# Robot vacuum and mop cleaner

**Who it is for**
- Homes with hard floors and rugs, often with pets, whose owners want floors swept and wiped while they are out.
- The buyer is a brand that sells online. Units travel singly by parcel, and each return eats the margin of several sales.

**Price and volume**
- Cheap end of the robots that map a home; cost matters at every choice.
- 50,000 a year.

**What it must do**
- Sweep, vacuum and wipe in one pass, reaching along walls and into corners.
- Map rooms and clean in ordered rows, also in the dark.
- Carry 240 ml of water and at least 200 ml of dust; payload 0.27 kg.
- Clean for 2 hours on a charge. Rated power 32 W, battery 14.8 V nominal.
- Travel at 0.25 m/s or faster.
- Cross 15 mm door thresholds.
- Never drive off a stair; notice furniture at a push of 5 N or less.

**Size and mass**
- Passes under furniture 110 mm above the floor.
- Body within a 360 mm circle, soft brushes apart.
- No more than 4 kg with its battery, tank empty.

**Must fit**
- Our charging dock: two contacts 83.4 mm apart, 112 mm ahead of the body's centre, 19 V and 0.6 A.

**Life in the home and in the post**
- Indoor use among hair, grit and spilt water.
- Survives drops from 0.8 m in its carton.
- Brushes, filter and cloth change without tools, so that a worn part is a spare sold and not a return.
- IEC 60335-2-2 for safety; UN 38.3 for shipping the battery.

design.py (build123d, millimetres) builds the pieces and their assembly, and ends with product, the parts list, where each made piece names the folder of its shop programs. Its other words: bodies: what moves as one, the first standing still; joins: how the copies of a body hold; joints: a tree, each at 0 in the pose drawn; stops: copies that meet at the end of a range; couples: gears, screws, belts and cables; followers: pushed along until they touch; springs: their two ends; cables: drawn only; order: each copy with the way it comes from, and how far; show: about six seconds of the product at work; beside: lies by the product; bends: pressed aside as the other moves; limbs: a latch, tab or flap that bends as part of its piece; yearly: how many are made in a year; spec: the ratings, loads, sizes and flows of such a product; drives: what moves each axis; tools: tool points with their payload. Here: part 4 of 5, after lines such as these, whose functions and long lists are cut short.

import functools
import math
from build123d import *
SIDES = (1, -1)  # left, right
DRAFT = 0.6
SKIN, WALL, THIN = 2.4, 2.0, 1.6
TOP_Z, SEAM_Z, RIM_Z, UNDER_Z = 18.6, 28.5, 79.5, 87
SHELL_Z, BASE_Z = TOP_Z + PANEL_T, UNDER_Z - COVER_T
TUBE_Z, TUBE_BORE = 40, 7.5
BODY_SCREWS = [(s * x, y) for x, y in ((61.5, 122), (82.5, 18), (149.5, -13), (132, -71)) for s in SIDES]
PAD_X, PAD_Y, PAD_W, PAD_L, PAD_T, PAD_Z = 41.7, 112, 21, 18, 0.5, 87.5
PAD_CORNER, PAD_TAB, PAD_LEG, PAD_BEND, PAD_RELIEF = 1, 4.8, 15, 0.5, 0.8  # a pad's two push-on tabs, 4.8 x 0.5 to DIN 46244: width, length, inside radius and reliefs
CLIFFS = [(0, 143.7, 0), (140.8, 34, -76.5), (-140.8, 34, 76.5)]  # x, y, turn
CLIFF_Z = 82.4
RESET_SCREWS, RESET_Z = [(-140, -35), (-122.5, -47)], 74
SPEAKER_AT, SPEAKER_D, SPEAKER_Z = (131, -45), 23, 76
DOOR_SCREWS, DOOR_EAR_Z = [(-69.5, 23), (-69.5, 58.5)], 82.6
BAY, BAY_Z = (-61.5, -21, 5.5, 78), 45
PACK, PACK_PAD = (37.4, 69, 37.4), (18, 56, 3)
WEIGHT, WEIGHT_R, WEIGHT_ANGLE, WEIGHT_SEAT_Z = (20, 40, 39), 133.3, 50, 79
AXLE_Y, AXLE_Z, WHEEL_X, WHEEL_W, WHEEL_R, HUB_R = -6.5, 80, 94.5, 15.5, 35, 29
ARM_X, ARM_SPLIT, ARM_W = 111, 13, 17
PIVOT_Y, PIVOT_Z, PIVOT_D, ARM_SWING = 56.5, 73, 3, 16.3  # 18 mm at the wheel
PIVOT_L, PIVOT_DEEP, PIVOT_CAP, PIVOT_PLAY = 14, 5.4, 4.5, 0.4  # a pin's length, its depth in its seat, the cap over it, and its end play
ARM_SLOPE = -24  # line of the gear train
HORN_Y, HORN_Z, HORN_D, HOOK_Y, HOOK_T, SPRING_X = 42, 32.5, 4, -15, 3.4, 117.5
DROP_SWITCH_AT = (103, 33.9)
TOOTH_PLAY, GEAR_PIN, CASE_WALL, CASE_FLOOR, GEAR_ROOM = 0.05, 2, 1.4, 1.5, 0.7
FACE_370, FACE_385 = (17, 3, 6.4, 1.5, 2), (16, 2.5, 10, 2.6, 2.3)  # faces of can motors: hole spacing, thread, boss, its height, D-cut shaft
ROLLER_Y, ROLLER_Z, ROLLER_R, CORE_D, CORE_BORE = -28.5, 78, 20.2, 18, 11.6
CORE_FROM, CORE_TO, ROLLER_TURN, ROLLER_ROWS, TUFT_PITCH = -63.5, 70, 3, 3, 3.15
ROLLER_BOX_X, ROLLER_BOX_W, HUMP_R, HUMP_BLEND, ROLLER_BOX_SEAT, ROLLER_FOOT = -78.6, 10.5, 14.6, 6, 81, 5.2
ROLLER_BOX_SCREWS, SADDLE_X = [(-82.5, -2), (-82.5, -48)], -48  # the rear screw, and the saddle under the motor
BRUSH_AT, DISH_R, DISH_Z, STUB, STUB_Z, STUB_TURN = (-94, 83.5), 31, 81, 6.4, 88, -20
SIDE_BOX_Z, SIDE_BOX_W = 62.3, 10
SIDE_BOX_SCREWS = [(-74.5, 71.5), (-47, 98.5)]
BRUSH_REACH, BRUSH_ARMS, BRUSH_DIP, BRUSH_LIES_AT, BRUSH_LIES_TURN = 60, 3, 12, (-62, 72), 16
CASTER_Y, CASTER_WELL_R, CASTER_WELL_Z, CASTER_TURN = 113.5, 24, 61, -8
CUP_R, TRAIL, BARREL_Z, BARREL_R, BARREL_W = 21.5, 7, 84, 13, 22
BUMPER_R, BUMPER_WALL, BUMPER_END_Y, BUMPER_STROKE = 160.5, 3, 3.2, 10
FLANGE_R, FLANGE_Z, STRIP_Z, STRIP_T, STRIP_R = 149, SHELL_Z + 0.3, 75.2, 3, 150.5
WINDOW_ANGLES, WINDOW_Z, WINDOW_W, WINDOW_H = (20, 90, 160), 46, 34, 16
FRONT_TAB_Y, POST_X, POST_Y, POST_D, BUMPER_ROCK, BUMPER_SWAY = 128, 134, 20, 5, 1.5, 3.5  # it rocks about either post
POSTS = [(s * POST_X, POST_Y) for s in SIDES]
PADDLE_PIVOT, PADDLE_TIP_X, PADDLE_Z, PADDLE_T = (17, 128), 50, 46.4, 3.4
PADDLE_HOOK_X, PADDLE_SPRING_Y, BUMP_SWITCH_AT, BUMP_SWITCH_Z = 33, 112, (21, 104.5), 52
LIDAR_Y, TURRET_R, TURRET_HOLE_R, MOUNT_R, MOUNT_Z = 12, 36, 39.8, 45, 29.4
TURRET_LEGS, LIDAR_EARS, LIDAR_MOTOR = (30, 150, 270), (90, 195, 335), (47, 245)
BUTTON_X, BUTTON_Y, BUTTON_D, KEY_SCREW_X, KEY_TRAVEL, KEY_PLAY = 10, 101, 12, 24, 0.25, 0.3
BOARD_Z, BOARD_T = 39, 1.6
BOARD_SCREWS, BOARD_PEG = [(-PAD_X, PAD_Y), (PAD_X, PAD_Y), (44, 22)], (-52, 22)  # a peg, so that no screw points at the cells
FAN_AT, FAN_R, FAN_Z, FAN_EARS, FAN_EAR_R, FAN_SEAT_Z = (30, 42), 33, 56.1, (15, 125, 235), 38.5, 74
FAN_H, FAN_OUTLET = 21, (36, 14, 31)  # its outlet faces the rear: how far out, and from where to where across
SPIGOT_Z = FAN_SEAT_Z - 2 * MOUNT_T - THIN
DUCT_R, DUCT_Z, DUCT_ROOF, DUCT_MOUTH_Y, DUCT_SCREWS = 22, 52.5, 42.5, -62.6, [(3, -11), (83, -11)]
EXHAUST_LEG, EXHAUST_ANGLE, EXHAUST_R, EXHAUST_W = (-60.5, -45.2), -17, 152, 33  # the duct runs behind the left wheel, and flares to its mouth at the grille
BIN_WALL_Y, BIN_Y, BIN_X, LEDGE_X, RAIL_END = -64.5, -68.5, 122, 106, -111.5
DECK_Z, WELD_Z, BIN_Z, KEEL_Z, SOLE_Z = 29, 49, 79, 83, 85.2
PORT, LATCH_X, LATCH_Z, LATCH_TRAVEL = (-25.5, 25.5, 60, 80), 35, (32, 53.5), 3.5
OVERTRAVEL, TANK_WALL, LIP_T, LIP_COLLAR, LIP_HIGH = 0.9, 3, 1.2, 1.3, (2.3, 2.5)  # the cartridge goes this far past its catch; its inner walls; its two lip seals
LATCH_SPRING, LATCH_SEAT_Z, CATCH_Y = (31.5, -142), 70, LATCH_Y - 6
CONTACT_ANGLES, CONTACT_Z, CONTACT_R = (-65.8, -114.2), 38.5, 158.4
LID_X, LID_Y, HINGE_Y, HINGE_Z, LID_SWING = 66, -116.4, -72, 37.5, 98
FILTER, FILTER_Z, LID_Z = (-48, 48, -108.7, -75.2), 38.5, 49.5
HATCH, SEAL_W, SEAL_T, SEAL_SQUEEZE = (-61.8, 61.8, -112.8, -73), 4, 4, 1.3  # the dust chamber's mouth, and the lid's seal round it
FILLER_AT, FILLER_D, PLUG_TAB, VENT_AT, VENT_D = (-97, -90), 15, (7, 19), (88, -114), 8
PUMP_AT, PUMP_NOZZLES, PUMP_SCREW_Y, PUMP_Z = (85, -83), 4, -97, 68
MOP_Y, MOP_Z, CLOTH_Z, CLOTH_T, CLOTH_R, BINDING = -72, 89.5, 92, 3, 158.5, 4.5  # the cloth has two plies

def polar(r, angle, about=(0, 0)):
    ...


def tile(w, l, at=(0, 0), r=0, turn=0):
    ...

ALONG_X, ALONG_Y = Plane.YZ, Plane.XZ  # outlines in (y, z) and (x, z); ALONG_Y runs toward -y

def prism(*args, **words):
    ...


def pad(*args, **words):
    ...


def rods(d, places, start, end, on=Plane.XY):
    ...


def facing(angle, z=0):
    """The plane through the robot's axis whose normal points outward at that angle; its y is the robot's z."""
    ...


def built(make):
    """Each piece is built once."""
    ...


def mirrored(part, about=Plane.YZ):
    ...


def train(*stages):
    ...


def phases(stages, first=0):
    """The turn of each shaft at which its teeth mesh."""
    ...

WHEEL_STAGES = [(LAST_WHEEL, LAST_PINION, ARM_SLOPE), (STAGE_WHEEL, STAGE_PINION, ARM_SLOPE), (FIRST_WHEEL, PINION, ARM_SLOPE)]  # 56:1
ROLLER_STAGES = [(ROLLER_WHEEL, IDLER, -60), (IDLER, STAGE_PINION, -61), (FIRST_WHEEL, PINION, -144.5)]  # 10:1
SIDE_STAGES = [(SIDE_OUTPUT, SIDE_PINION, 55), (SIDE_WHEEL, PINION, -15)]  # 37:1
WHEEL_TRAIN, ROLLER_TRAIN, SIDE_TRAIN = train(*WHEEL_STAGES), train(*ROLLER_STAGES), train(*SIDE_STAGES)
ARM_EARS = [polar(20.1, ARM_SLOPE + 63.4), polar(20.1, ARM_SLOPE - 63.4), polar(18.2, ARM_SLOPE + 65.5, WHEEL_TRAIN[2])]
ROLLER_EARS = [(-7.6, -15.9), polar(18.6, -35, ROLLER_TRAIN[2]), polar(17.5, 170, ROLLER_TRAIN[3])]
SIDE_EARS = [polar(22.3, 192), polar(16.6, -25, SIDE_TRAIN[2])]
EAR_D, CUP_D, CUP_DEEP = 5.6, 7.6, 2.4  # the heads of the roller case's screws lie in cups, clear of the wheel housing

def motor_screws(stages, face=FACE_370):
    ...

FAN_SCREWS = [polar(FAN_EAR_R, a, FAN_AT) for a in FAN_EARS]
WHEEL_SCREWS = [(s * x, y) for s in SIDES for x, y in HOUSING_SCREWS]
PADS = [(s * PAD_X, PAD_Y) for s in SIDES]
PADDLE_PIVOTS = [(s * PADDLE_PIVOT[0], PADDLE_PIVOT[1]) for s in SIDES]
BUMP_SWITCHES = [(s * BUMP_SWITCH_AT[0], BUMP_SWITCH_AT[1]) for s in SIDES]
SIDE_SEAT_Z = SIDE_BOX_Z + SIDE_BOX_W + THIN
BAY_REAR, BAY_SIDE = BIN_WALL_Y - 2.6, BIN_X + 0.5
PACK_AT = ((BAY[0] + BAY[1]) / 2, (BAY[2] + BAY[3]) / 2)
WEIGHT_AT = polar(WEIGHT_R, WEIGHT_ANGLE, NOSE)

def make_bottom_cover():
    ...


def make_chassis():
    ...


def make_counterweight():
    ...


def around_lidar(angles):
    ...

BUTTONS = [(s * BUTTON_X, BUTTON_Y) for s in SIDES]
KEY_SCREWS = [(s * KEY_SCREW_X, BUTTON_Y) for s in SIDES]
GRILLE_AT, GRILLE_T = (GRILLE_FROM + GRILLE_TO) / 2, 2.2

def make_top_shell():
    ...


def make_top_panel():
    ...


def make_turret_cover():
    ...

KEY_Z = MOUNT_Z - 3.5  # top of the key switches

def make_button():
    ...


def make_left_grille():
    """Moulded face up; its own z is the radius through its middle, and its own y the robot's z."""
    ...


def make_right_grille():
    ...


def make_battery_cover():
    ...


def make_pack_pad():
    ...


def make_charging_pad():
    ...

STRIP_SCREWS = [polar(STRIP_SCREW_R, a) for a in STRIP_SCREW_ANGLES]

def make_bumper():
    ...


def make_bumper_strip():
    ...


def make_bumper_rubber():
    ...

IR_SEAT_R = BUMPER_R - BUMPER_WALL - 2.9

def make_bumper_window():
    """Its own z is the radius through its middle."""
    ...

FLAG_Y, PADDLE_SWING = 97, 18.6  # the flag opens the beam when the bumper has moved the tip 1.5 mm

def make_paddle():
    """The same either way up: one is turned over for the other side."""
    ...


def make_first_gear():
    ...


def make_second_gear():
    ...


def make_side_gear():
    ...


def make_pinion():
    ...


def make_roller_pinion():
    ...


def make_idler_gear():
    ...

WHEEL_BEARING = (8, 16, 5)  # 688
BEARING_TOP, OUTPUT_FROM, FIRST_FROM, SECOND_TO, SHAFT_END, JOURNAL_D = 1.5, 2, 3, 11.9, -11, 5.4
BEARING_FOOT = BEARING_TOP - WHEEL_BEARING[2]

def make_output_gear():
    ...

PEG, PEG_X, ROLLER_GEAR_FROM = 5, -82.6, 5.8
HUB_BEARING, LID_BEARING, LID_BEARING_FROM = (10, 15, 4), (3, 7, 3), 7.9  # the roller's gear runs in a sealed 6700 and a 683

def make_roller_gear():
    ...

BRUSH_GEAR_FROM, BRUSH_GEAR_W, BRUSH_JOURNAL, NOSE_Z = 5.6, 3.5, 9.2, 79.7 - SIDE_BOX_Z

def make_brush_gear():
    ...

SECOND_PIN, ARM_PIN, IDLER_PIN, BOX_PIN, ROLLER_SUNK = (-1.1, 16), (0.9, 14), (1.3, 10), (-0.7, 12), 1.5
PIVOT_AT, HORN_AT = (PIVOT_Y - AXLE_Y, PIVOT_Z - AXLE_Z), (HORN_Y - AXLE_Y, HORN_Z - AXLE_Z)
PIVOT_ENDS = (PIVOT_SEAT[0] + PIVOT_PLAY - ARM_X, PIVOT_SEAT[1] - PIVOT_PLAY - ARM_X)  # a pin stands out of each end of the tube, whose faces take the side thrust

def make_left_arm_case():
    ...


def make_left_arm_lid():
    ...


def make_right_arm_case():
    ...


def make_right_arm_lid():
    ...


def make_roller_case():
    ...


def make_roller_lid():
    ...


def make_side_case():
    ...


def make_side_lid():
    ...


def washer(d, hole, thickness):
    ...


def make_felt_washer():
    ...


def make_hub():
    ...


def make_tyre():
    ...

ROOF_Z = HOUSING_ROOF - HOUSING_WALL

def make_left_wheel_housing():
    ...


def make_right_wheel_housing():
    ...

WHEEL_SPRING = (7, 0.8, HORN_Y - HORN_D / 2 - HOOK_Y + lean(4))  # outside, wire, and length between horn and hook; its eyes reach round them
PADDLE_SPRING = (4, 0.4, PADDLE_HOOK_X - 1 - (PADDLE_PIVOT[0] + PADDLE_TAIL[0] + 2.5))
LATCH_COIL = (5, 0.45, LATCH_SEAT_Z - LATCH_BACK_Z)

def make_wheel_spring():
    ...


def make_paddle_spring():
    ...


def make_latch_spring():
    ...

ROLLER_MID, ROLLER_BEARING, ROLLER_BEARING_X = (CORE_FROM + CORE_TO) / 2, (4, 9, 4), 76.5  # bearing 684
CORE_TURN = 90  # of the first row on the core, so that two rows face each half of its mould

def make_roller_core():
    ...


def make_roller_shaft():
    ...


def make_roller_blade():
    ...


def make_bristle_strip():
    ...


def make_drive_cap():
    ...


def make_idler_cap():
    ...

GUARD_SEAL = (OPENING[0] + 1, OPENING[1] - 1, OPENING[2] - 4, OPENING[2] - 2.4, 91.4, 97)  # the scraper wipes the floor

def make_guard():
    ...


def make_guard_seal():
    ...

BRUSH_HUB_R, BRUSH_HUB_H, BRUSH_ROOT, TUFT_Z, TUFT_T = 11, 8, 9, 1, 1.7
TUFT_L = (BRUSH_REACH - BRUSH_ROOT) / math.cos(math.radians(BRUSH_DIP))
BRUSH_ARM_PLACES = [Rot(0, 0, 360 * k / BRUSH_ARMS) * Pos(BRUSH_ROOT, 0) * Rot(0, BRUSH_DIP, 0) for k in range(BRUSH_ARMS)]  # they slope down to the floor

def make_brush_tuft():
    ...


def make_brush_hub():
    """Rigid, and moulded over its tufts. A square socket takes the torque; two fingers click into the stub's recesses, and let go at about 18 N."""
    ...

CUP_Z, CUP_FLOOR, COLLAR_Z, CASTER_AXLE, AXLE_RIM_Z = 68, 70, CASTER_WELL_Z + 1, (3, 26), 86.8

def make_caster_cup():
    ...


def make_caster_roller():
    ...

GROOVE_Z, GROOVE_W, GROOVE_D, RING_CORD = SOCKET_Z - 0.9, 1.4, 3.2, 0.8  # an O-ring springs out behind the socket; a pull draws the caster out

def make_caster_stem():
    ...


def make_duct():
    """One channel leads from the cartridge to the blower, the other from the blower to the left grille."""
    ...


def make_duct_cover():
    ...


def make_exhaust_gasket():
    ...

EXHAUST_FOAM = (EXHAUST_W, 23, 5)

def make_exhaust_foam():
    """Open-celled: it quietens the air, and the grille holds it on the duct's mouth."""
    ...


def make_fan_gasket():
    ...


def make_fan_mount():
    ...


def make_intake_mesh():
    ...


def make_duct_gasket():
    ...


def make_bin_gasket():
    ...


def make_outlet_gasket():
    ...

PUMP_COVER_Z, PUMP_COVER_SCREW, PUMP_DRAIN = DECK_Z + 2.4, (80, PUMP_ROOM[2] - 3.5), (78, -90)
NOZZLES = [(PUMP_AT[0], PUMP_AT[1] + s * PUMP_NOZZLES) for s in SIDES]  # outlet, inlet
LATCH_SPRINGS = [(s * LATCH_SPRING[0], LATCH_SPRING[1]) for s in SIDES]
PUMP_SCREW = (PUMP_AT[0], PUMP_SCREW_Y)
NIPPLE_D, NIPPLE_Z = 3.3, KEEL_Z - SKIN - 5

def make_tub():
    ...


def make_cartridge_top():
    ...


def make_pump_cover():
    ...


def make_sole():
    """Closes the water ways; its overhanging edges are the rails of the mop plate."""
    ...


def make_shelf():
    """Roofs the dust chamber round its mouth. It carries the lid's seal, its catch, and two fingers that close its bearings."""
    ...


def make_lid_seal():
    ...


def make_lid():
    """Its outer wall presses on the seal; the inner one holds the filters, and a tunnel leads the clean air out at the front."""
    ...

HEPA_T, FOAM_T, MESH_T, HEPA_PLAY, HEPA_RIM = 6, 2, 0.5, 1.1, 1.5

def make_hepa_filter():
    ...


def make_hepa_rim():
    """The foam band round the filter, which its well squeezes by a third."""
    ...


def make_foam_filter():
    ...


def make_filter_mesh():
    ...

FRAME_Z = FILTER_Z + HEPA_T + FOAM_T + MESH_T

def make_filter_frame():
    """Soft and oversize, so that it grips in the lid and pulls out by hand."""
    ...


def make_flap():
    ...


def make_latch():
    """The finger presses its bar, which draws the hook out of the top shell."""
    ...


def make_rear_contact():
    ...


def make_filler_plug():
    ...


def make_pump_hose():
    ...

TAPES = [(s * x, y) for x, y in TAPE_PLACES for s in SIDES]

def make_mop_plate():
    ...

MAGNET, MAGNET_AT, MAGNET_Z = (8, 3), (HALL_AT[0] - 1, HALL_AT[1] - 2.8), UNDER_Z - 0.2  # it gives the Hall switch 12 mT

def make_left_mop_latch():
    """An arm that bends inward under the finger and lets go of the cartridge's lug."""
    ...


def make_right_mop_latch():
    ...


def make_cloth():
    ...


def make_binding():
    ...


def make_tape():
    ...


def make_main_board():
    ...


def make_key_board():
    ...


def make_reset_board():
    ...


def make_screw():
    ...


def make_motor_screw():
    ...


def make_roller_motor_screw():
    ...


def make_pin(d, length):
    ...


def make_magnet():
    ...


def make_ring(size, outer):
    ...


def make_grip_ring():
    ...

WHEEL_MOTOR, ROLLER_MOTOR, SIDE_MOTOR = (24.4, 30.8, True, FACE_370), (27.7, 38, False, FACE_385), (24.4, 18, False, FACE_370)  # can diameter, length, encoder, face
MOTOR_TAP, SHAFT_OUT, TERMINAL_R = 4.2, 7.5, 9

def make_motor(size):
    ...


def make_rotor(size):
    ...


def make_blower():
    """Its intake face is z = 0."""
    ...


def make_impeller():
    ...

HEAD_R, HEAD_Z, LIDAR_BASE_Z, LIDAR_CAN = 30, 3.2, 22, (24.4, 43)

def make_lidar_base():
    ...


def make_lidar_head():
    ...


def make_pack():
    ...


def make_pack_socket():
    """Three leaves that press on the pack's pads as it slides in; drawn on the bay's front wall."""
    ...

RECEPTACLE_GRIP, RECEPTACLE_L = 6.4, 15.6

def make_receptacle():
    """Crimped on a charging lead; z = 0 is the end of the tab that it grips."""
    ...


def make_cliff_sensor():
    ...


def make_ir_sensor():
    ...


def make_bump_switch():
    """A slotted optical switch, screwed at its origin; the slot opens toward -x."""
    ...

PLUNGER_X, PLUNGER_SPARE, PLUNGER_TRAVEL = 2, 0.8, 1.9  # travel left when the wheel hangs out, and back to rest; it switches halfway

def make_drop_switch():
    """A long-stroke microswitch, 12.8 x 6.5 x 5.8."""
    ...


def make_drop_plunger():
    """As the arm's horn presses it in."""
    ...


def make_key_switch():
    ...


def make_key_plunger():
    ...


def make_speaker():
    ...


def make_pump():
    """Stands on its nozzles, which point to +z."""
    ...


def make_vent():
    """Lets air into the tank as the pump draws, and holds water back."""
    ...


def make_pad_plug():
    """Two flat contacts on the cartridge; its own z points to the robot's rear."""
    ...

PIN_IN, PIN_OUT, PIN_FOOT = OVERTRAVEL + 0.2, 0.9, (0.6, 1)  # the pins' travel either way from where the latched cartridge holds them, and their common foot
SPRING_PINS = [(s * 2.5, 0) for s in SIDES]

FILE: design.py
@built
def make_spring_plug():
    """Holds two sprung pins in the bay's wall; its own z points to the robot's rear."""
    with BuildPart() as piece:
        pad(tile(13, 9), 0.35, -1.2, 0)
        pad(tile(11, 7), 0, 2.4, 0)
        add([prism(tile(8.1, 3.1), PIN_FOOT[0] - PIN_IN, PIN_FOOT[1] + PIN_OUT, 0), *rods(1.56, SPRING_PINS, 1, 3)], mode=Mode.SUBTRACT)
    return piece.part


@built
def make_spring_pins():
    """The two move as one"""
    with BuildPart() as piece:
        pad(tile(8, 3), *PIN_FOOT, 0)
        add(rods(1.5, SPRING_PINS, PIN_FOOT[1], BIN_WALL_Y - BIN_Y))
    return piece.part


WIDE_WASHER = (9, 3.2, 0.8)  # ISO 7093


@built
def make_wide_washer():
    return washer(*WIDE_WASHER)


@built
def make_washer():
    return washer(7, 3.2, 0.5)


# ---------------------------------------------------------------- Places
FLIP = Rot(180, 0, 0)


def inside(places, z):
    """Screws that are driven from inside, toward +z."""
    return [Pos(x, y, z) * FLIP for x, y in places]


def outside(places, z):
    return [Pos(x, y, z) for x, y in places]


def on_shaft(x, y, z, side):
    """Places in a gear case whose shafts lie along x: at (u, v), w outward, turned; `over` points the piece inward."""
    def place(at=(0, 0), w=0, turn=0, over=False):
        return Plane((x + side * w, y + at[0], z + at[1]), x_dir=(0, *polar(1, turn)), z_dir=(-side if over else side, 0, 0)).location
    return place


ARMS = {s: on_shaft(s * ARM_X, AXLE_Y, AXLE_Z, s) for s in SIDES}
in_roller_box = on_shaft(ROLLER_BOX_X, ROLLER_Y, ROLLER_Z, -1)


def in_side_box(at=(0, 0), w=0, turn=0):
    return Pos(BRUSH_AT[0] + at[0], BRUSH_AT[1] + at[1], SIDE_BOX_Z + w) * Rot(0, 0, turn)


def on_roller(turn=0, x=0):
    """Turned from +z toward the front."""
    return Plane((x, ROLLER_Y, ROLLER_Z), x_dir=(0, *polar(1, 90 - turn)), z_dir=(1, 0, 0)).location


def round_roller(row):
    return Pos(0, ROLLER_Y, ROLLER_Z) * Rot(-ROLLER_TURN - 360 * row / ROLLER_ROWS, 0, 0)


def on_wall(y, z, slope):
    """Flat pieces drawn in (x, z) on a drafted wall that passes through (y, z); their thickness runs toward -y."""
    return Pos(0, y, z) * Rot(slope, 0, 0) * Pos(0, 0, -z) * ALONG_Y.location


def along(start, way):
    return Plane(start, z_dir=way).location


WHEEL_TURNS, ROLLER_TURNS, SIDE_TURNS = phases(WHEEL_STAGES), phases(ROLLER_STAGES, 90 - ROLLER_TURN), phases(SIDE_STAGES, STUB_TURN)
GEAR_FOOT = CASE_FLOOR + 0.25  # where the first gear stands in the roller's and the side brush's case
CASTER = Pos(0, CASTER_Y) * Rot(0, 0, CASTER_TURN)
LIDAR = Pos(0, LIDAR_Y)
BRUSH_ASIDE = Pos(*BRUSH_LIES_AT, -(BRUSH_ARM_PLACES[0] * Pos(TUFT_L, 0, TUFT_Z)).position.Z) * Rot(0, 0, BRUSH_LIES_TURN)
PADDLE_MID = PADDLE_Z + PADDLE_T / 2
WHEEL_SPRING_Y = HORN_Y - HORN_D / 2
FACE_DOWN = Rot(0, 180, 0)
DROP_SWITCHES = [Pos(s * DROP_SWITCH_AT[0], DROP_SWITCH_AT[1], ROOF_Z) * (Pos() if s > 0 else Pos(0, 0, -5.8) * FACE_DOWN) for s in SIDES]
PAD_TAB_Y, RECEPTACLE_Z = PAD_Y - (PAD_L - PAD_T) / 2, PAD_Z - PAD_LEG + RECEPTACLE_GRIP - RECEPTACLE_L
SIDE_TERMINAL = tuple(in_side_box(polar(-TERMINAL_R, SIDE_STAGES[-1][2], SIDE_TRAIN[2])).position)[:2]
ROLLER_TAGS = [tuple(in_roller_box(polar(s * TERMINAL_R, ROLLER_STAGES[-1][2], ROLLER_TRAIN[3]), -ROLLER_SUNK - ROLLER_MOTOR[1] - 2.5).position) for s in SIDES]

if __name__ == "__main__":
    screw8, m3 = make_screw(), make_motor_screw()
    assembly = Compound(children=[
        Pos() * make_chassis(),  # Chassis-1
        Pos() * make_bottom_cover(),  # Bottom cover-1
        Pos() * make_top_shell(),  # Top shell-1
        Pos() * make_top_panel(),  # Top panel-1
        LIDAR * make_turret_cover(),  # Turret cover-1
        facing(GRILLE_AT).location * make_left_grille(),  # Left grille-1
        facing(180 - GRILLE_AT).location * make_right_grille(),  # Right grille-1
        *[at * screw8 for at in outside(BODY_SCREWS, TUBE_Z + WALL)],  # Body screw
        Pos() * make_battery_cover(),  # Battery cover-1
        *[at * screw8 for at in outside(DOOR_SCREWS, DOOR_EAR_Z + 0.6)],  # Cover screw
        Pos(*PACK_AT, BAY_Z) * make_pack(),  # Battery-1
        Pos(*PACK_AT, BASE_Z - PACK_PAD[2]) * make_pack_pad(),  # Battery pad-1
        on_wall(BAY[3], UNDER_Z, -DRAFT) * make_pack_socket(),  # Battery socket-1
        Pos(*WEIGHT_AT, WEIGHT_SEAT_Z - WEIGHT[2]) * Rot(0, 0, WEIGHT_ANGLE) * make_counterweight(),  # Counterweight-1
        *[Pos(*at, PAD_Z) * Rot(0, 0, 90) * make_charging_pad() for at in PADS],  # Charging pad
        *[Pos(x, PAD_TAB_Y, PAD_Z - PAD_LEG) * make_receptacle() for x, _ in PADS],  # Pad receptacle
        *[Pos(x, y, CLIFF_Z) * Rot(0, 0, turn) * make_cliff_sensor() for x, y, turn in CLIFFS],  # Cliff sensor
        Pos(*SPEAKER_AT, SPEAKER_Z) * make_speaker(),  # Speaker-1
        Pos(0, 0, BOARD_Z) * FACE_DOWN * make_main_board(),  # Main board-1
        *[at * screw8 for at in inside(BOARD_SCREWS, BOARD_Z - BOARD_T)],  # Board screw
        Pos(0, 0, RESET_Z) * make_reset_board(),  # Reset board-1
        *[at * screw8 for at in inside(RESET_SCREWS, RESET_Z)],  # Reset screw
        Pos(0, 0, MOUNT_Z + BOARD_T) * FACE_DOWN * make_key_board(),  # Key board-1
        *[at * screw8 for at in outside(KEY_SCREWS, MOUNT_Z + BOARD_T)],  # Key screw
        *[Pos(*at, MOUNT_Z) * FLIP * make_key_switch() for at in BUTTONS],  # Key switch
        *[Pos(*at, MOUNT_Z) * FLIP * make_key_plunger() for at in BUTTONS],  # Key plunger
        *[Pos(*at) * make_button() for at in BUTTONS],  # Button
        LIDAR * make_lidar_base(),  # Lidar base-1
        LIDAR * make_lidar_head(),  # Lidar head-1
        *[at * screw8 for at in outside(around_lidar(TURRET_LEGS), MOUNT_Z + THIN)],  # Turret screw
        *[at * screw8 for at in outside(around_lidar(LIDAR_EARS), MOUNT_Z + THIN)],  # Lidar screw

        Pos(*FAN_AT, FAN_Z) * make_blower(),  # Blower-1
        Pos(*FAN_AT, FAN_Z) * make_impeller(),  # Impeller-1
        *[Pos(*at, z) * make_fan_mount() for z in (FAN_SEAT_Z - 2, SPIGOT_Z) for at in FAN_SCREWS],  # Blower mount
        *[Pos(*at, SPIGOT_Z - WIDE_WASHER[2]) * make_wide_washer() for at in FAN_SCREWS],  # Blower washer
        *[at * screw8 for at in inside(FAN_SCREWS, SPIGOT_Z - WIDE_WASHER[2])],  # Blower screw
        Pos(*FAN_AT, DUCT_Z + THIN) * make_fan_gasket(),  # Blower gasket-1
        Pos() * make_duct(),  # Duct-1
        Pos() * make_duct_cover(),  # Duct cover-1
        Pos(0, FAN_AT[1] - FAN_OUTLET[0]) * ALONG_Y.location * make_exhaust_gasket(),  # Exhaust gasket-1
        facing(EXHAUST_ANGLE, DUCT_Z + THIN - EXHAUST_FOAM[1] / 2).location * Pos(0, 0, EXHAUST_R) * make_exhaust_foam(),  # Exhaust foam-1
        *[at * screw8 for at in inside(DUCT_SCREWS, DUCT_Z - THIN)],  # Duct screw
        on_wall(BIN_WALL_Y, UNDER_Z, -DRAFT) * Pos(0, 0, -0.5) * make_intake_mesh(),  # Intake mesh-1
        on_wall(BIN_WALL_Y, UNDER_Z, -DRAFT) * Pos(0, 0, -3.5) * make_duct_gasket(),  # Duct gasket-1
        on_wall(BAY_REAR, UNDER_Z, DRAFT) * make_bin_gasket(),  # Bin gasket-1
        on_wall(BAY_REAR, UNDER_Z, DRAFT) * make_outlet_gasket(),  # Outlet gasket-1
        Pos(PUMP_AT[0], BIN_WALL_Y, WELD_Z) * ALONG_Y.location * make_spring_plug(),  # Pump socket-1
        Pos(PUMP_AT[0], BIN_WALL_Y, WELD_Z) * ALONG_Y.location * make_spring_pins(),  # Pump socket pins-1

        ARMS[1]() * make_left_arm_case(),  # Left arm case-1
        ARMS[1]() * make_left_arm_lid(),  # Left arm lid-1
        ARMS[-1](over=True) * make_right_arm_case(),  # Right arm case-1
        ARMS[-1](over=True) * make_right_arm_lid(),  # Right arm lid-1
        *[ARMS[s](at, ARM_SPLIT + THIN) * screw8 for s in SIDES for at in ARM_EARS],  # Arm screw
        *[ARMS[s](WHEEL_TRAIN[2], ARM_PIN[0]) * make_pin(GEAR_PIN, ARM_PIN[1]) for s in SIDES],  # First gear pin
        *[ARMS[s](WHEEL_TRAIN[1], SECOND_PIN[0]) * make_pin(GEAR_PIN, SECOND_PIN[1]) for s in SIDES],  # Second gear pin
        *[ARMS[s](PIVOT_AT, end, over=end > 0) * make_pin(PIVOT_D, PIVOT_L) for s in SIDES for end in PIVOT_ENDS],  # Pivot pin
        *[ARMS[s](WHEEL_TRAIN[3], 0, ARM_SLOPE) * make_motor(WHEEL_MOTOR) for s in SIDES],  # Wheel motor
        *[ARMS[s](WHEEL_TRAIN[3], 0, WHEEL_TURNS[3]) * make_rotor(WHEEL_MOTOR) for s in SIDES],  # Wheel motor rotor
        *[ARMS[s](at, CASE_FLOOR) * m3 for s in SIDES for at in motor_screws(WHEEL_STAGES)],  # Motor screw, thread lock
        *[ARMS[s](WHEEL_TRAIN[3], FIRST_FROM, WHEEL_TURNS[3]) * make_pinion() for s in SIDES],  # Pinion
        *[ARMS[s](WHEEL_TRAIN[2], FIRST_FROM, WHEEL_TURNS[2]) * make_first_gear() for s in SIDES],  # First gear
        *[ARMS[s](WHEEL_TRAIN[1], SECOND_TO, WHEEL_TURNS[1], True) * make_second_gear() for s in SIDES],  # Second gear
        *[ARMS[s]() * make_output_gear() for s in SIDES],  # Output gear
        *[ARMS[s](w=BEARING_FOOT) * make_ring(WHEEL_BEARING, True) for s in SIDES],  # Wheel bearing outer
        *[ARMS[s](w=BEARING_FOOT) * make_ring(WHEEL_BEARING, False) for s in SIDES],  # Wheel bearing inner
        *[ARMS[s](w=WHEEL_X - ARM_X) * make_hub() for s in SIDES],  # Hub
        *[ARMS[s](w=WHEEL_X - ARM_X) * make_tyre() for s in SIDES],  # Tyre
        *[ARMS[s](w=SHAFT_END - 2.5, over=True) * screw8 for s in SIDES],  # Hub screw
        Pos() * make_left_wheel_housing(),  # Left wheel housing-1
        Pos() * make_right_wheel_housing(),  # Right wheel housing-1
        *[at * screw8 for at in inside(WHEEL_SCREWS, PIVOT_Z - WALL)],  # Housing screw
        *[along((s * SPRING_X, WHEEL_SPRING_Y, HORN_Z), (0, -1, 0)) * make_wheel_spring() for s in SIDES],  # Wheel spring
        *[at * make_drop_switch() for at in DROP_SWITCHES],  # Drop switch
        *[at * make_drop_plunger() for at in DROP_SWITCHES],  # Drop plunger

        in_roller_box(over=True) * make_roller_case(),  # Roller gear case-1
        in_roller_box(over=True) * make_roller_lid(),  # Roller gear lid-1
        *[in_roller_box(at, ROLLER_BOX_W + CASE_FLOOR - CUP_DEEP) * screw8 for at in ROLLER_EARS],  # Roller case screw
        in_roller_box(ROLLER_TRAIN[1], IDLER_PIN[0]) * make_pin(GEAR_PIN, IDLER_PIN[1]),  # Idler pin-1
        in_roller_box(ROLLER_TRAIN[2], BOX_PIN[0]) * make_pin(GEAR_PIN, BOX_PIN[1]),  # Gear pin-1
        in_roller_box(ROLLER_TRAIN[3], -ROLLER_SUNK, ROLLER_STAGES[-1][2]) * make_motor(ROLLER_MOTOR),  # Roller motor-1
        in_roller_box(ROLLER_TRAIN[3], -ROLLER_SUNK, ROLLER_TURNS[3]) * make_rotor(ROLLER_MOTOR),  # Roller motor rotor-1
        *[in_roller_box(at, CASE_FLOOR - ROLLER_SUNK) * make_roller_motor_screw() for at in motor_screws(ROLLER_STAGES, FACE_385)],  # Roller motor screw, thread lock
        in_roller_box(ROLLER_TRAIN[3], GEAR_FOOT, ROLLER_TURNS[3]) * make_roller_pinion(),  # Roller pinion-1
        in_roller_box(ROLLER_TRAIN[2], GEAR_FOOT, ROLLER_TURNS[2]) * make_first_gear(),  # First gear-3
        in_roller_box(ROLLER_TRAIN[1], ROLLER_GEAR_FROM, ROLLER_TURNS[1]) * make_idler_gear(),  # Idler gear-1
        in_roller_box(turn=ROLLER_TURNS[0]) * make_roller_gear(),  # Roller gear-1
        in_roller_box(w=CASE_FLOOR) * make_ring(HUB_BEARING, True),  # Hub bearing outer-1
        in_roller_box(w=CASE_FLOOR) * make_ring(HUB_BEARING, False),  # Hub bearing inner-1
        in_roller_box(w=LID_BEARING_FROM) * make_ring(LID_BEARING, True),  # Lid bearing outer-1
        in_roller_box(w=LID_BEARING_FROM) * make_ring(LID_BEARING, False),  # Lid bearing inner-1
        *[at * screw8 for at in outside(ROLLER_BOX_SCREWS, ROLLER_BOX_SEAT + WALL)],  # Gearbox screw
        round_roller(0) * Rot(CORE_TURN, 0, 0) * make_roller_core(),  # Roller core-1
        on_roller(ROLLER_TURN) * make_roller_shaft(),  # Roller shaft-1
        on_roller(ROLLER_TURN) * make_drive_cap(),  # Drive cap-1
        on_roller(ROLLER_TURN) * make_idler_cap(),  # Idler cap-1
        *[round_roller(k) * make_bristle_strip() for k in range(ROLLER_ROWS)],  # Bristle strip
        *[round_roller(k + 0.5) * make_roller_blade() for k in range(ROLLER_ROWS)],  # Roller blade
        on_roller(x=ROLLER_BEARING_X) * make_ring(ROLLER_BEARING, True),  # Roller bearing outer-1
        on_roller(x=ROLLER_BEARING_X) * make_ring(ROLLER_BEARING, False),  # Roller bearing inner-1
        Pos() * make_guard(),  # Guard-1
        Pos(0, (GUARD_SEAL[2] + GUARD_SEAL[3]) / 2, (GUARD_SEAL[4] + GUARD_SEAL[5]) / 2) * make_guard_seal(),  # Guard seal-1

        in_side_box() * make_side_case(),  # Side gear case-1
        in_side_box() * make_side_lid(),  # Side gear lid-1
        *[in_side_box(at, SIDE_BOX_W + THIN) * screw8 for at in SIDE_EARS],  # Side case screw
        in_side_box(SIDE_TRAIN[1], BOX_PIN[0]) * make_pin(GEAR_PIN, BOX_PIN[1]),  # Gear pin-2
        in_side_box(SIDE_TRAIN[2], 0, SIDE_STAGES[-1][2]) * make_motor(SIDE_MOTOR),  # Side motor-1
        in_side_box(SIDE_TRAIN[2], 0, SIDE_TURNS[2]) * make_rotor(SIDE_MOTOR),  # Side motor rotor-1
        *[in_side_box(at, CASE_FLOOR) * m3 for at in motor_screws(SIDE_STAGES)],  # Motor screw, thread lock
        in_side_box(SIDE_TRAIN[2], GEAR_FOOT, SIDE_TURNS[2]) * make_pinion(),  # Pinion-3
        in_side_box(SIDE_TRAIN[1], GEAR_FOOT, SIDE_TURNS[1]) * make_side_gear(),  # Side gear-1
        in_side_box(turn=STUB_TURN) * make_brush_gear(),  # Brush gear-1
        in_side_box(w=BRUSH_GEAR_FROM + BRUSH_GEAR_W) * make_felt_washer(),  # Felt washer-1
        *[at * screw8 for at in inside(SIDE_BOX_SCREWS, SIDE_SEAT_Z - THIN)],  # Side box screw
        BRUSH_ASIDE * make_brush_hub(),  # Side brush hub-1
        *[BRUSH_ASIDE * at * make_brush_tuft() for at in BRUSH_ARM_PLACES],  # Side brush tuft

        CASTER * make_caster_cup(),  # Caster cup-1
        CASTER * make_caster_stem(),  # Caster stem-1
        CASTER * Pos(0, 0, GROOVE_Z + RING_CORD / 2 + 0.05) * make_grip_ring(),  # Grip ring-1
        CASTER * along((-CASTER_AXLE[1] / 2, -TRAIL, BARREL_Z), (1, 0, 0)) * make_pin(*CASTER_AXLE),  # Caster axle-1

        CASTER * along((0, -TRAIL, BARREL_Z), (1, 0, 0)) * make_caster_roller(),  # Caster roller-1

        Pos() * make_bumper(),  # Bumper-1
        Pos() * make_bumper_strip(),  # Bumper strip-1
        Pos() * make_bumper_rubber(),  # Bumper rubber-1
        *[at * screw8 for at in outside(STRIP_SCREWS, STRIP_Z + 1.2)],  # Strip screw
        *[facing(a, WINDOW_Z).location * make_bumper_window() for a in WINDOW_ANGLES],  # Bumper window
        *[facing(a, WINDOW_Z).location * Pos(0, 0, IR_SEAT_R) * make_ir_sensor() for a in WINDOW_ANGLES],  # Infrared sensor
        *[Pos(*at, PADDLE_MID) * (Pos() if at[0] > 0 else FACE_DOWN) * make_paddle() for at in PADDLE_PIVOTS],  # Paddle
        *[Pos(*at, PADDLE_Z - 0.7) * make_washer() for at in PADDLE_PIVOTS],  # Paddle washer
        *[at * screw8 for at in inside(PADDLE_PIVOTS, PADDLE_Z - 0.7)],  # Paddle screw
        *[along((s * (PADDLE_HOOK_X - 1), PADDLE_SPRING_Y, PADDLE_MID), (-s, 0, 0)) * make_paddle_spring() for s in SIDES],  # Paddle spring
        Pos(*BUMP_SWITCHES[0], BUMP_SWITCH_Z) * make_bump_switch(),  # Left bump switch-1
        Pos(*BUMP_SWITCHES[1], BUMP_SWITCH_Z) * mirrored(make_bump_switch()),  # Right bump switch-1
        *[at * screw8 for at in inside(BUMP_SWITCHES, BUMP_SWITCH_Z - THIN)],  # Switch screw

        Pos() * make_tub(),  # Cartridge tub-1
        Pos() * make_cartridge_top(),  # Cartridge top-1
        Pos() * make_sole(),  # Cartridge sole-1
        Pos() * make_shelf(),  # Bin shelf-1
        Pos(0, 0, WELD_Z - SEAL_T) * make_lid_seal(),  # Lid seal-1
        Pos() * make_lid(),  # Bin lid-1
        Pos(0, 0, FILTER_Z) * make_hepa_rim(),  # HEPA rim-1
        Pos(0, 0, FILTER_Z) * make_hepa_filter(),  # HEPA filter-1
        Pos(0, 0, FILTER_Z + HEPA_T) * make_foam_filter(),  # Foam filter-1
        Pos(0, 0, FRAME_Z - MESH_T) * make_filter_mesh(),  # Filter mesh-1
        Pos() * make_filter_frame(),  # Filter frame-1
        on_wall(BIN_Y - SKIN, WELD_Z, DRAFT) * make_flap(),  # Inlet flap-1
        Pos() * make_latch(),  # Cartridge latch-1
        *[Pos(*at, LATCH_SEAT_Z - LATCH_COIL[2]) * make_latch_spring() for at in LATCH_SPRINGS],  # Latch spring
        *[facing(a, CONTACT_Z).location * Pos(0, 0, CONTACT_R) * make_rear_contact() for a in CONTACT_ANGLES],  # Rear contact
        Pos(*FILLER_AT, DECK_Z) * make_filler_plug(),  # Filler plug-1
        Pos(*VENT_AT, DECK_Z + 0.1) * make_vent(),  # Tank vent-1
        Pos(*PUMP_AT, PUMP_Z) * make_pump(),  # Pump-1
        inside([PUMP_SCREW], PUMP_Z - THIN)[0] * screw8,  # Pump screw-1
        Pos() * make_pump_cover(),  # Pump cover-1
        inside([PUMP_COVER_SCREW], PUMP_COVER_Z)[0] * screw8,  # Pump screw-2
        *[Pos(*at, NIPPLE_Z - 5) * make_pump_hose() for at in NOZZLES],  # Pump hose
        Pos(PUMP_AT[0], BIN_Y, WELD_Z) * ALONG_Y.location * make_pad_plug(),  # Pump plug-1

        Pos() * make_mop_plate(),  # Mop plate-1
        Pos() * make_left_mop_latch(),  # Left mop latch-1
        Pos() * make_right_mop_latch(),  # Right mop latch-1
        Pos(*MAGNET_AT, MAGNET_Z) * make_magnet(),  # Mop magnet-1
        *[Pos(*at, CLOTH_Z - 1) * make_tape() for at in TAPES],  # Hook tape
        *[Pos(*at, CLOTH_Z - 0.5) * make_tape() for at in TAPES],  # Loop tape
        *[Pos(0, 0, CLOTH_Z + ply * CLOTH_T) * make_cloth() for ply in range(2)],  # Mop cloth
        Pos(0, 0, CLOTH_Z) * make_binding(),  # Cloth binding-1
    ])


# ---------------------------------------------------------------- The product
BLACK, GLOSS, SMOKE, ORANGE, PALE = "#2b2825 plastic", "#1c1b1a plastic", "#332f2a plastic", "#f4661b plastic", "#e8e6df plastic"
NYLON, POM = "PA6-GF30", "acetal (POM)"
MADE = {  # name: folder, material, finish
    "Chassis": ("chassis", "PC-ABS", BLACK), "Bottom cover": ("bottom_cover", "PC-ABS", BLACK), "Top shell": ("top_shell", "PC-ABS", BLACK), "Top panel": ("top_panel", "PC", GLOSS),
    "Turret cover": ("turret_cover", "PC-ABS", GLOSS),
    "Left grille": ("left_grille", "ABS", BLACK), "Right grille": ("right_grille", "ABS", BLACK), "Battery cover": ("battery_cover", "ABS", BLACK), "Button": ("button", "PC", "#8a8a8a plastic"),
    "Charging pad": ("charging_pad", "brass C260", "nickel"), "Battery pad": ("pack_pad", "foam", "#303030 plastic"), "Counterweight": ("counterweight", "mild steel S235", "zinc steel"),
    "Main board": ("main_board", "FR4", "#176b35 plastic"), "Key board": ("key_board", "FR4", "#176b35 plastic"), "Reset board": ("reset_board", "FR4", "#176b35 plastic"),
    "Duct": ("duct", "ABS", BLACK), "Duct cover": ("duct_cover", "ABS", BLACK), "Blower mount": ("fan_mount", "rubber", "black rubber"), "Blower gasket": ("fan_gasket", "foam", "#303030 plastic"),
    "Intake mesh": ("intake_mesh", "fabric", "#b8b8b8 plastic"), "Duct gasket": ("duct_gasket", "foam", "#303030 plastic"), "Bin gasket": ("bin_gasket", "rubber", "black rubber"), "Outlet gasket": ("outlet_gasket", "rubber", "black rubber"),
    "Exhaust gasket": ("exhaust_gasket", "foam", "#303030 plastic"), "Exhaust foam": ("exhaust_foam", "foam", "#303030 plastic"),
    "Left arm case": ("left_arm_case", NYLON, GLOSS), "Right arm case": ("right_arm_case", NYLON, GLOSS), "Left arm lid": ("left_arm_lid", NYLON, GLOSS), "Right arm lid": ("right_arm_lid", NYLON, GLOSS),
    "Left wheel housing": ("left_wheel_housing", NYLON, BLACK), "Right wheel housing": ("right_wheel_housing", NYLON, BLACK),
    "Pinion": ("pinion", "alloy steel 42CrMo4", "steel"), "First gear": ("first_gear", POM, PALE), "Second gear": ("second_gear", NYLON, PALE), "Output gear": ("output_gear", POM, PALE),
    "Hub": ("hub", "ABS", GLOSS), "Tyre": ("tyre", "rubber NR", "#333230 rubber"), "Wheel spring": ("wheel_spring", "stainless steel 304", "stainless steel"),
    "Roller gear case": ("roller_case", NYLON, BLACK), "Roller gear lid": ("roller_lid", NYLON, BLACK), "Roller pinion": ("roller_pinion", "alloy steel 42CrMo4", "steel"), "Idler gear": ("idler_gear", "PA6", PALE), "Roller gear": ("roller_gear", POM, PALE),
    "Roller core": ("roller_core", "ABS", ORANGE), "Roller shaft": ("roller_shaft", "stainless steel 304", "stainless steel"), "Drive cap": ("drive_cap", "ABS", BLACK), "Idler cap": ("idler_cap", "ABS", ORANGE), "Roller blade": ("roller_blade", "rubber", ORANGE),
    "Guard": ("guard", "ABS", BLACK), "Guard seal": ("guard_seal", "rubber", "black rubber"),
    "Side gear case": ("side_case", NYLON, BLACK), "Side gear lid": ("side_lid", NYLON, BLACK), "Side gear": ("side_gear", "PA6", PALE), "Brush gear": ("brush_gear", POM, PALE),
    "Felt washer": ("felt_washer", "felt", "#c9c4b8 plastic"), "Side brush hub": ("brush_hub", POM, BLACK),
    "Caster cup": ("caster_cup", POM, BLACK), "Caster roller": ("caster_roller", "PA6", BLACK), "Caster stem": ("caster_stem", "stainless steel 304", "stainless steel"),
    "Bumper": ("bumper", "PC-ABS", BLACK), "Bumper strip": ("bumper_strip", "ABS", BLACK), "Bumper rubber": ("bumper_rubber", "rubber", "black rubber"), "Bumper window": ("bumper_window", "PC", "#14060a plastic"),
    "Paddle": ("paddle", POM, BLACK), "Paddle spring": ("paddle_spring", "stainless steel 304", "stainless steel"),
    "Cartridge tub": ("tub", "PC", SMOKE), "Cartridge top": ("cartridge_top", "PC", SMOKE), "Cartridge sole": ("sole", "PC", SMOKE), "Bin lid": ("lid", "PC", SMOKE),
    "Bin shelf": ("shelf", "PC", SMOKE), "Lid seal": ("lid_seal", "foam", "#303030 plastic"),
    "Foam filter": ("foam_filter", "foam", "#303030 plastic"), "Filter mesh": ("filter_mesh", "fabric", "#b8b8b8 plastic"), "Filter frame": ("filter_frame", "TPE", BLACK), "Inlet flap": ("flap", "rubber", "black rubber"),
    "Cartridge latch": ("latch", "ABS", ORANGE), "Latch spring": ("latch_spring", "stainless steel 304", "stainless steel"), "Rear contact": ("rear_contact", "zinc", "nickel"),
    "Filler plug": ("filler_plug", "silicone", ORANGE), "Pump hose": ("pump_hose", "silicone", PALE), "Pump cover": ("pump_cover", "PC", SMOKE),
    "Mop plate": ("mop_plate", "ABS", BLACK), "Left mop latch": ("left_mop_latch", "PC-ABS", ORANGE), "Right mop latch": ("right_mop_latch", "PC-ABS", ORANGE), "Mop cloth": ("cloth", "fabric", "#35b1e8 fabric"),
}
SCREWS = ["Body screw", "Cover screw", "Board screw", "Reset screw", "Key screw", "Turret screw", "Lidar screw", "Duct screw", "Arm screw", "Hub screw", "Housing screw", "Roller case screw",
          "Gearbox screw", "Side case screw", "Side box screw", "Strip screw", "Paddle screw", "Switch screw", "Pump screw", "Blower screw"]
MOTOR_SCREW, ROLLER_MOTOR_SCREW = "Motor screw, thread lock", "Roller motor screw, thread lock"


def unit(name, grams, finish="black plastic", material="ABS", **more):
    return {"bought": name, "grams": grams, "finish": finish, "material": material, **more}


def motor(name, what, grams, face=FACE_370, pitch=0.5):
    threads = [{"male": False, "d": face[1], "pitch": pitch, "from": [0, s * face[0] / 2, 0], "to": [0, s * face[0] / 2, -MOTOR_TAP]} for s in SIDES]
    return {name: unit(what, round(grams * 0.65), "zinc steel", "steel DC01", threads=threads), f"{name} rotor": unit(what, round(grams * 0.35), "steel", "steel C45")}


BLOWER, SCANNER = "brushless blower motor 14.4 V 22 W with PWM input and tachometer", "360 degree lidar module 5 V 2 W with motor, belt, index encoder and lead socket"
HEPA, MICROSWITCH = "pleated HEPA filter 94 x 31 x 6 with foam rim", "microswitch 12.8 x 6.5 x 5.8 with 2.7 mm stroke, 30 V 0.1 A"
SEALED_BEARING, SPRING_CONNECTOR = "sealed stainless ball bearing S6700-2RS, 10 x 15 x 4", "two-pin spring connector 1 A with 2 mm stroke"
pieces = {name: {"folder": folder, "material": material, "finish": finish} for name, (folder, material, finish) in MADE.items()}
pieces |= {name: {"bought": "TAPPING 2.6x8", "finish": "blackened steel"} for name in SCREWS}
pieces |= {
    MOTOR_SCREW: {"bought": "ISO7045 M3x5"}, ROLLER_MOTOR_SCREW: {"bought": "ISO7045 M2.5x5"}, "Blower washer": unit("wide washer, ISO 7093, 3.2 x 9", 0.35, "zinc steel", "steel DC01"),
    "Paddle washer": {"bought": "ISO7089 M3"}, "Grip ring": {"bought": "ORING 3x0.8"}, "Mop magnet": {"bought": "MAGNET 8x3"},
    "First gear pin": {"bought": "ISO2338 2x14"}, "Second gear pin": {"bought": "ISO2338 2x16"}, "Idler pin": {"bought": "ISO2338 2x10"}, "Gear pin": {"bought": "ISO2338 2x12"}, "Pivot pin": {"bought": "ISO2338 3x14"}, "Caster axle": {"bought": "ISO2338 3x26"},
    "Wheel bearing outer": {"bought": "BEARING 688"}, "Wheel bearing inner": {"bought": "BEARING 688"}, "Roller bearing outer": {"bought": "BEARING 684"}, "Roller bearing inner": {"bought": "BEARING 684"},
    "Hub bearing outer": unit(SEALED_BEARING, 1.1, "stainless steel", "stainless steel 420"), "Hub bearing inner": unit(SEALED_BEARING, 0.8, "stainless steel", "stainless steel 420"), "Lid bearing outer": {"bought": "BEARING 683"}, "Lid bearing inner": {"bought": "BEARING 683"},
    **motor("Wheel motor", "brushed DC motor 370, 12 V 3 W 5600 rpm, with suppression capacitors and Hall encoder", 58),
    **motor("Roller motor", "brushed DC motor 385, 14.4 V 9 W 12500 rpm, with suppression capacitors", 76, FACE_385, 0.45),
    **motor("Side motor", "brushed DC motor 320, 12 V 0.6 W 3750 rpm, with suppression capacitors", 28),
    "Blower": unit(BLOWER, 125), "Impeller": unit(BLOWER, 40, PALE), "Lidar base": unit(SCANNER, 125), "Lidar head": unit(SCANNER, 65, "dark grey plastic"),
    "Battery": unit("lithium-ion pack 14.8 V 2.6 Ah, four 18650 power cells, with 7 A protection board, thermistor and three contact pads", 205, "#2a62c9 plastic"),
    "Cliff sensor": unit("infrared cliff sensor pair 3.3 V with window", 2, "#14060a plastic"), "Infrared sensor": unit("infrared wall and dock sensor 3.3 V with lead socket", 2),
    "Left bump switch": unit("slotted optical switch 3.3 V, left-hand flange", 1), "Right bump switch": unit("slotted optical switch 3.3 V, right-hand flange", 1),
    "Drop switch": unit(MICROSWITCH, 0.9), "Drop plunger": unit(MICROSWITCH, 0.1, PALE), "Key switch": unit("tactile switch 6 x 6 x 3.5", 0.2), "Key plunger": unit("tactile switch 6 x 6 x 3.5", 0.1),
    "Speaker": unit("speaker 23 mm, 8 ohm 1 W", 6), "Pump": unit("diaphragm water pump 5 V 0.75 W with check valves that open at 10 mbar or more", 18, PALE),
    "Battery socket": unit("three-way leaf battery connector 7 A", 1), "Pad receptacle": unit("push-on receptacle for a 4.8 x 0.5 tab, DIN 46247", 0.5, "nickel", "brass C260"),
    "Pump socket": unit(SPRING_CONNECTOR, 0.9), "Pump socket pins": unit(SPRING_CONNECTOR, 0.1, "brass", "brass C260"), "Pump plug": unit("two-pad target connector 1 A", 1),
    "HEPA filter": unit(HEPA, 5, "white plastic", "card"), "HEPA rim": unit(HEPA, 0.2, "#303030 plastic", "foam"), "Tank vent": unit("self-adhesive vent 8 mm, ePTFE membrane on a polyester ring", 0.02, "white plastic", "PET"),
    "Bristle strip": unit("tufted nylon bristle strip", 3, "black plastic", "PA6"), "Side brush tuft": unit("nylon bristle bundle", 0.3, "black plastic", "PA6"),
    "Hook tape": unit("hook and loop tape 20 mm", 0.3, "black fabric", "fabric"), "Loop tape": unit("hook and loop tape 20 mm", 0.3, "white fabric", "fabric"),
    "Cloth binding": unit("polyester binding tape", 3, "#8fc9ee fabric", "fabric"),
}


def n(name, *numbers):
    """Copies by number; the first if none is given."""
    return [f"{name}-{k}" for k in numbers or (1,)]


def all_of(name, count):
    return n(name, *range(1, count + 1))


def ones(*names):
    return [f"{name}-1" for name in names]


def put(copies, way=None, travel=None, **more):
    step = {"put": [copies] if isinstance(copies, str) else copies, **more}
    return step | ({"from": list(way), "travel": travel} if way else {})


def group(name, *steps):
    return {"group": name, "steps": list(steps)}


def hinge(name, on, at, axis, moves=None, **more):
    return {"name": name, "type": "hinge", "on": on, "moves": moves or name, "at": list(at), "axis": list(axis), **more}


def slide(name, on, at, axis, stroke, **more):
    return {"name": name, "type": "slide", "on": on, "moves": name, "at": list(at), "axis": list(axis), "range": [0, stroke], **more}


X, Y, Z, IN, REAR = (1, 0, 0), (0, 1, 0), (0, 0, 1), (0, 0, -1), (0, -1, 0)
HANDS = ((1, "left", "Left", 1), (-1, "right", "Right", 2))  # side, word, name, copy number
bodies, joints, couples, stops, springs, followers, joins, drives = {"frame": ["Chassis-1"]}, [], [], [], [], [], [], []


def gear_train(output, on, stages, place, shafts, axis):
    """Bodies, hinges and couples behind a driven shaft; `shafts` gives each one's name and copies, its gear first."""
    for (name, copies), (driver, driver_copies), (wheel, pinion, _), at in zip(shafts, [output, *shafts], stages, train(*stages)[1:]):
        bodies[name] = copies
        joints.append(hinge(name, on, place(at, 5).position, axis))
        couples.append({"follows": name, "drive": driver, "ratio": -wheel[0] / pinion[0], "between": [copies[0], driver_copies[0]]})


wheel_steps = []
for s, word, Name, k in HANDS:
    arm, wheel, case, out, inward = f"{word} arm", f"{word} wheel", f"{Name} arm case-1", (s, 0, 0), (-s, 0, 0)
    housing, inner_pivot = f"{Name} wheel housing-1", f"Pivot pin-{2 * k - 1}"
    pins, arm_screws, motor_m3 = [f"Pivot pin-{2 * k}", f"First gear pin-{k}", f"Second gear pin-{k}"], n("Arm screw", 3 * k - 2, 3 * k - 1, 3 * k), n(MOTOR_SCREW, 2 * k - 1, 2 * k)
    bodies[arm] = [case, f"{Name} arm lid-1", inner_pivot, f"Wheel motor-{k}", f"Wheel bearing outer-{k}", *pins, *arm_screws, *motor_m3]
    bodies[wheel] = [f"{name}-{k}" for name in ("Output gear", "Wheel bearing inner", "Hub", "Tyre", "Hub screw")]
    joints += [hinge(arm, "frame", (s * ARM_X, PIVOT_Y, PIVOT_Z), X, range=[0, ARM_SWING]), hinge(wheel, arm, (s * (WHEEL_X + WHEEL_W / 2), AXLE_Y, AXLE_Z), X)]
    gear_train((wheel, bodies[wheel]), arm, WHEEL_STAGES, ARMS[s], [(f"{word} second gear", n("Second gear", k)), (f"{word} first gear", n("First gear", k)), (f"{word} rotor", [f"Pinion-{k}", f"Wheel motor rotor-{k}"])], X)
    stops += [{"joint": arm, "at": 0, "between": [case, "Chassis-1"]}, {"joint": arm, "at": ARM_SWING, "between": [case, housing]}]
    springs.append({"copy": f"Wheel spring-{k}", "from": ["frame", [s * SPRING_X, WHEEL_SPRING_Y - WHEEL_SPRING[2], HORN_Z]], "to": [arm, [s * SPRING_X, WHEEL_SPRING_Y, HORN_Z]]})
    drives.append({"joint": wheel, "by": [f"Wheel motor-{k}", f"Wheel motor rotor-{k}"], "rated": 0.2, "peak": 0.8, "speed": 490})
    joins += [[pin, case, "press"] for pin in (*pins, inner_pivot, f"Wheel bearing outer-{k}")] + [[f"Tyre-{k}", f"Hub-{k}", "press"], [f"Drop switch-{k}", housing, "glue"], [f"Pinion-{k}", f"Wheel motor rotor-{k}", "glue"]]
    wheel_steps += [
        group(f"{word} tyre", put(f"Hub-{k}"), put(f"Tyre-{k}", inward, 25)),
        group(arm, put(case), put(pins, out, 30), put(inner_pivot, inward, 15), put([f"Wheel bearing outer-{k}", f"Wheel bearing inner-{k}"], out, 30), put([f"Wheel motor-{k}", f"Wheel motor rotor-{k}"], inward, 40),
              put(motor_m3, out, 25), put(f"Pinion-{k}", out, 25), put([f"First gear-{k}", f"Output gear-{k}"], out, 35), put(f"Second gear-{k}", out, 25), put(f"{Name} arm lid-1", out, 20), put(arm_screws, out, 20),
              put(f"@{word} tyre", inward, 30), put(f"Hub screw-{k}", inward, 20)),
        put(f"@{arm}", IN, 100), put(housing, IN, 70), put(n("Housing screw", 3 * k - 2, 3 * k - 1, 3 * k), IN, 60), put([f"Drop switch-{k}", f"Drop plunger-{k}"], IN, 20), put(f"Wheel spring-{k}", IN, 20)]
    # Drop switch
    plunger, halves = f"{word} drop switch", [f"Drop plunger-{k}", f"Drop switch-{k}"]
    bodies[plunger] = halves[:1]
    joints.append(slide(plunger, "frame", (DROP_SWITCHES[k - 1] * Pos(PLUNGER_X, 4, -2.9)).position, Y, PLUNGER_TRAVEL, range=[-PLUNGER_SPARE, PLUNGER_TRAVEL]))
    followers.append({"joint": plunger, "between": [halves[0], case], "toward": 1})
    stops += [{"joint": plunger, "at": at, "between": halves} for at in (-PLUNGER_SPARE, PLUNGER_TRAVEL)]
    # Bumper paddle
    paddle, hook = f"{word} paddle", s * (PADDLE_HOOK_X - 1)
    bodies[paddle] = n("Paddle", k)
    joints.append(hinge(paddle, "frame", (*PADDLE_PIVOTS[k - 1], PADDLE_MID), (0, 0, -s), range=[0, PADDLE_SWING]))
    followers.append({"joint": paddle, "between": [f"Paddle-{k}", "Bumper-1"], "toward": -1})
    springs.append({"copy": f"Paddle spring-{k}", "from": ["frame", [hook, PADDLE_SPRING_Y, PADDLE_MID]], "to": [paddle, [hook - s * PADDLE_SPRING[2], PADDLE_SPRING_Y, PADDLE_MID]]})
    # Button: it has play over its switch, whose spring returns it and whose end of travel stops it
    button, key = ("start button", "dock button")[k - 1], ("start key", "dock key")[k - 1]
    bodies |= {button: n("Button", k), key: n("Key plunger", k)}
    joints += [slide(button, "frame", (*BUTTONS[k - 1], SHELL_Z), Z, KEY_PLAY + KEY_TRAVEL, holds_by="hand"), slide(key, "frame", (*BUTTONS[k - 1], KEY_Z), Z, KEY_TRAVEL)]
    followers.append({"joint": key, "between": [f"Key plunger-{k}", f"Button-{k}"], "toward": -1})
    stops += [{"joint": button, "at": 0, "between": [f"Button-{k}", "Top panel-1"]}, {"joint": button, "at": KEY_PLAY + KEY_TRAVEL, "between": [f"Button-{k}", f"Key plunger-{k}"]}]
    stops += [{"joint": key, "at": at, "between": [f"Key plunger-{k}", f"Key switch-{k}"]} for at in (0, KEY_TRAVEL)]
    springs.append({"copy": f"Latch spring-{k}", "from": ["cartridge", [*LATCH_SPRINGS[k - 1], LATCH_SEAT_Z]], "to": ["latch", [*LATCH_SPRINGS[k - 1], LATCH_SEAT_Z - LATCH_COIL[2]]]})
    joins += [[f"Key switch-{k}", "Key board-1", "solder"], [f"Charging pad-{k}", "Bottom cover-1", "glue"], [f"Pad receptacle-{k}", f"Charging pad-{k}", "press"],
              [f"Rear contact-{k}", "Cartridge top-1", "glue"], [f"Pump hose-{k}", "Pump-1", "press"], [f"Pump hose-{k}", "Cartridge tub-1", "press"],
              [f"{Name} mop latch-1", "Mop plate-1", "weld"], [f"{Name} mop latch-1", "Cartridge tub-1", "snap"]]

ROLLER_TRIM = all_of("Bristle strip", ROLLER_ROWS) + all_of("Roller blade", ROLLER_ROWS)
HOOKS, LOOPS = all_of("Hook tape", len(TAPES)), all_of("Loop tape", len(TAPES))
BRUSH_TUFTS, WINDOWS, EYES = all_of("Side brush tuft", BRUSH_ARMS), all_of("Bumper window", 3), all_of("Infrared sensor", 3)
bodies |= {
    "roller": [*ones("Roller gear", "Roller core", "Roller shaft", "Drive cap", "Idler cap", "Roller bearing inner", "Hub bearing inner", "Lid bearing inner"), *ROLLER_TRIM], "side brush": ones("Brush gear"), "fan": ones("Impeller"), "lidar": ones("Lidar head"),
    "caster": ones("Caster cup", "Caster stem", "Grip ring", "Caster axle"), "caster roller": ones("Caster roller"),
    "bumper": [*ones("Bumper", "Bumper strip", "Bumper rubber"), *all_of("Strip screw", 6), *WINDOWS, *EYES],
    "cartridge": [*ones("Cartridge tub", "Cartridge top", "Cartridge sole", "Bin shelf", "Lid seal", "Tank vent", "Inlet flap", "Filler plug", "Pump", "Pump cover", "Pump plug", "Mop plate", "Left mop latch", "Right mop latch", "Mop magnet", "Cloth binding"),
                  *[copy for name in ("Rear contact", "Pump screw", "Pump hose", "Latch spring", "Mop cloth") for copy in n(name, 1, 2)], *HOOKS, *LOOPS],
    "pump pins": ones("Pump socket pins"), "latch": ones("Cartridge latch"), "bin lid": ones("Bin lid", "HEPA filter", "HEPA rim", "Foam filter", "Filter mesh", "Filter frame"),
}
CARTRIDGE_OUT, LID_CATCH_SWING = 110, 7.5
joints += [
    hinge("roller", "frame", (0, ROLLER_Y, ROLLER_Z), X), hinge("side brush", "frame", (*BRUSH_AT, DISH_Z), Z), hinge("fan", "frame", (*FAN_AT, FAN_Z + FAN_H), Z), hinge("lidar", "frame", (0, LIDAR_Y, LIDAR_BASE_Z), Z),
    hinge("caster", "frame", (0, CASTER_Y, CASTER_WELL_Z), Z), hinge("caster roller", "caster", (CASTER * Pos(0, -TRAIL, BARREL_Z)).position, (*polar(1, CASTER_TURN), 0)),
    {"name": "bumper", "type": "turn-slide", "on": "frame", "moves": "bumper", "at": [*POSTS[1], FLANGE_Z + 1], "axis": list(REAR), "about": list(IN), "range": {"slide": [0, BUMPER_STROKE], "turn": [0, BUMPER_ROCK]}},
    slide("cartridge", "frame", (0, -100, WELD_Z), REAR, CARTRIDGE_OUT, range=[-OVERTRAVEL, CARTRIDGE_OUT], comes_out=True, after={"latch": LATCH_TRAVEL}, holds_by=["Cartridge latch-1", "Top shell-1"]),
    slide("pump pins", "frame", (PUMP_AT[0], BAY_REAR, WELD_Z), REAR, PIN_OUT, range=[-PIN_IN, PIN_OUT]),
    slide("latch", "cartridge", (0, LATCH_SPRING[1], WELD_Z), Z, LATCH_TRAVEL),
    hinge("bin lid", "cartridge", (0, HINGE_Y, HINGE_Z), X, range=[0, LID_SWING], after={"latch": LATCH_TRAVEL, "cartridge": CARTRIDGE_OUT, "lid catch": LID_CATCH_SWING}, holds_by=["Bin lid-1", "Bin shelf-1"], lifted=True),
]
gear_train(("roller", bodies["roller"]), "frame", ROLLER_STAGES, in_roller_box, [("roller idler", n("Idler gear")), ("roller first gear", n("First gear", 3)), ("roller rotor", ["Roller pinion-1", "Roller motor rotor-1"])], X)
gear_train(("side brush", bodies["side brush"]), "frame", SIDE_STAGES, in_side_box, [("side gear", n("Side gear")), ("side rotor", ["Pinion-3", "Side motor rotor-1"])], Z)
stops += [{"joint": "bumper.slide", "at": at, "between": ["Bumper-1", "Top shell-1"]} for at in (0, BUMPER_STROKE)]
followers.append({"joint": "pump pins", "between": ones("Pump socket pins", "Pump plug"), "toward": 1})
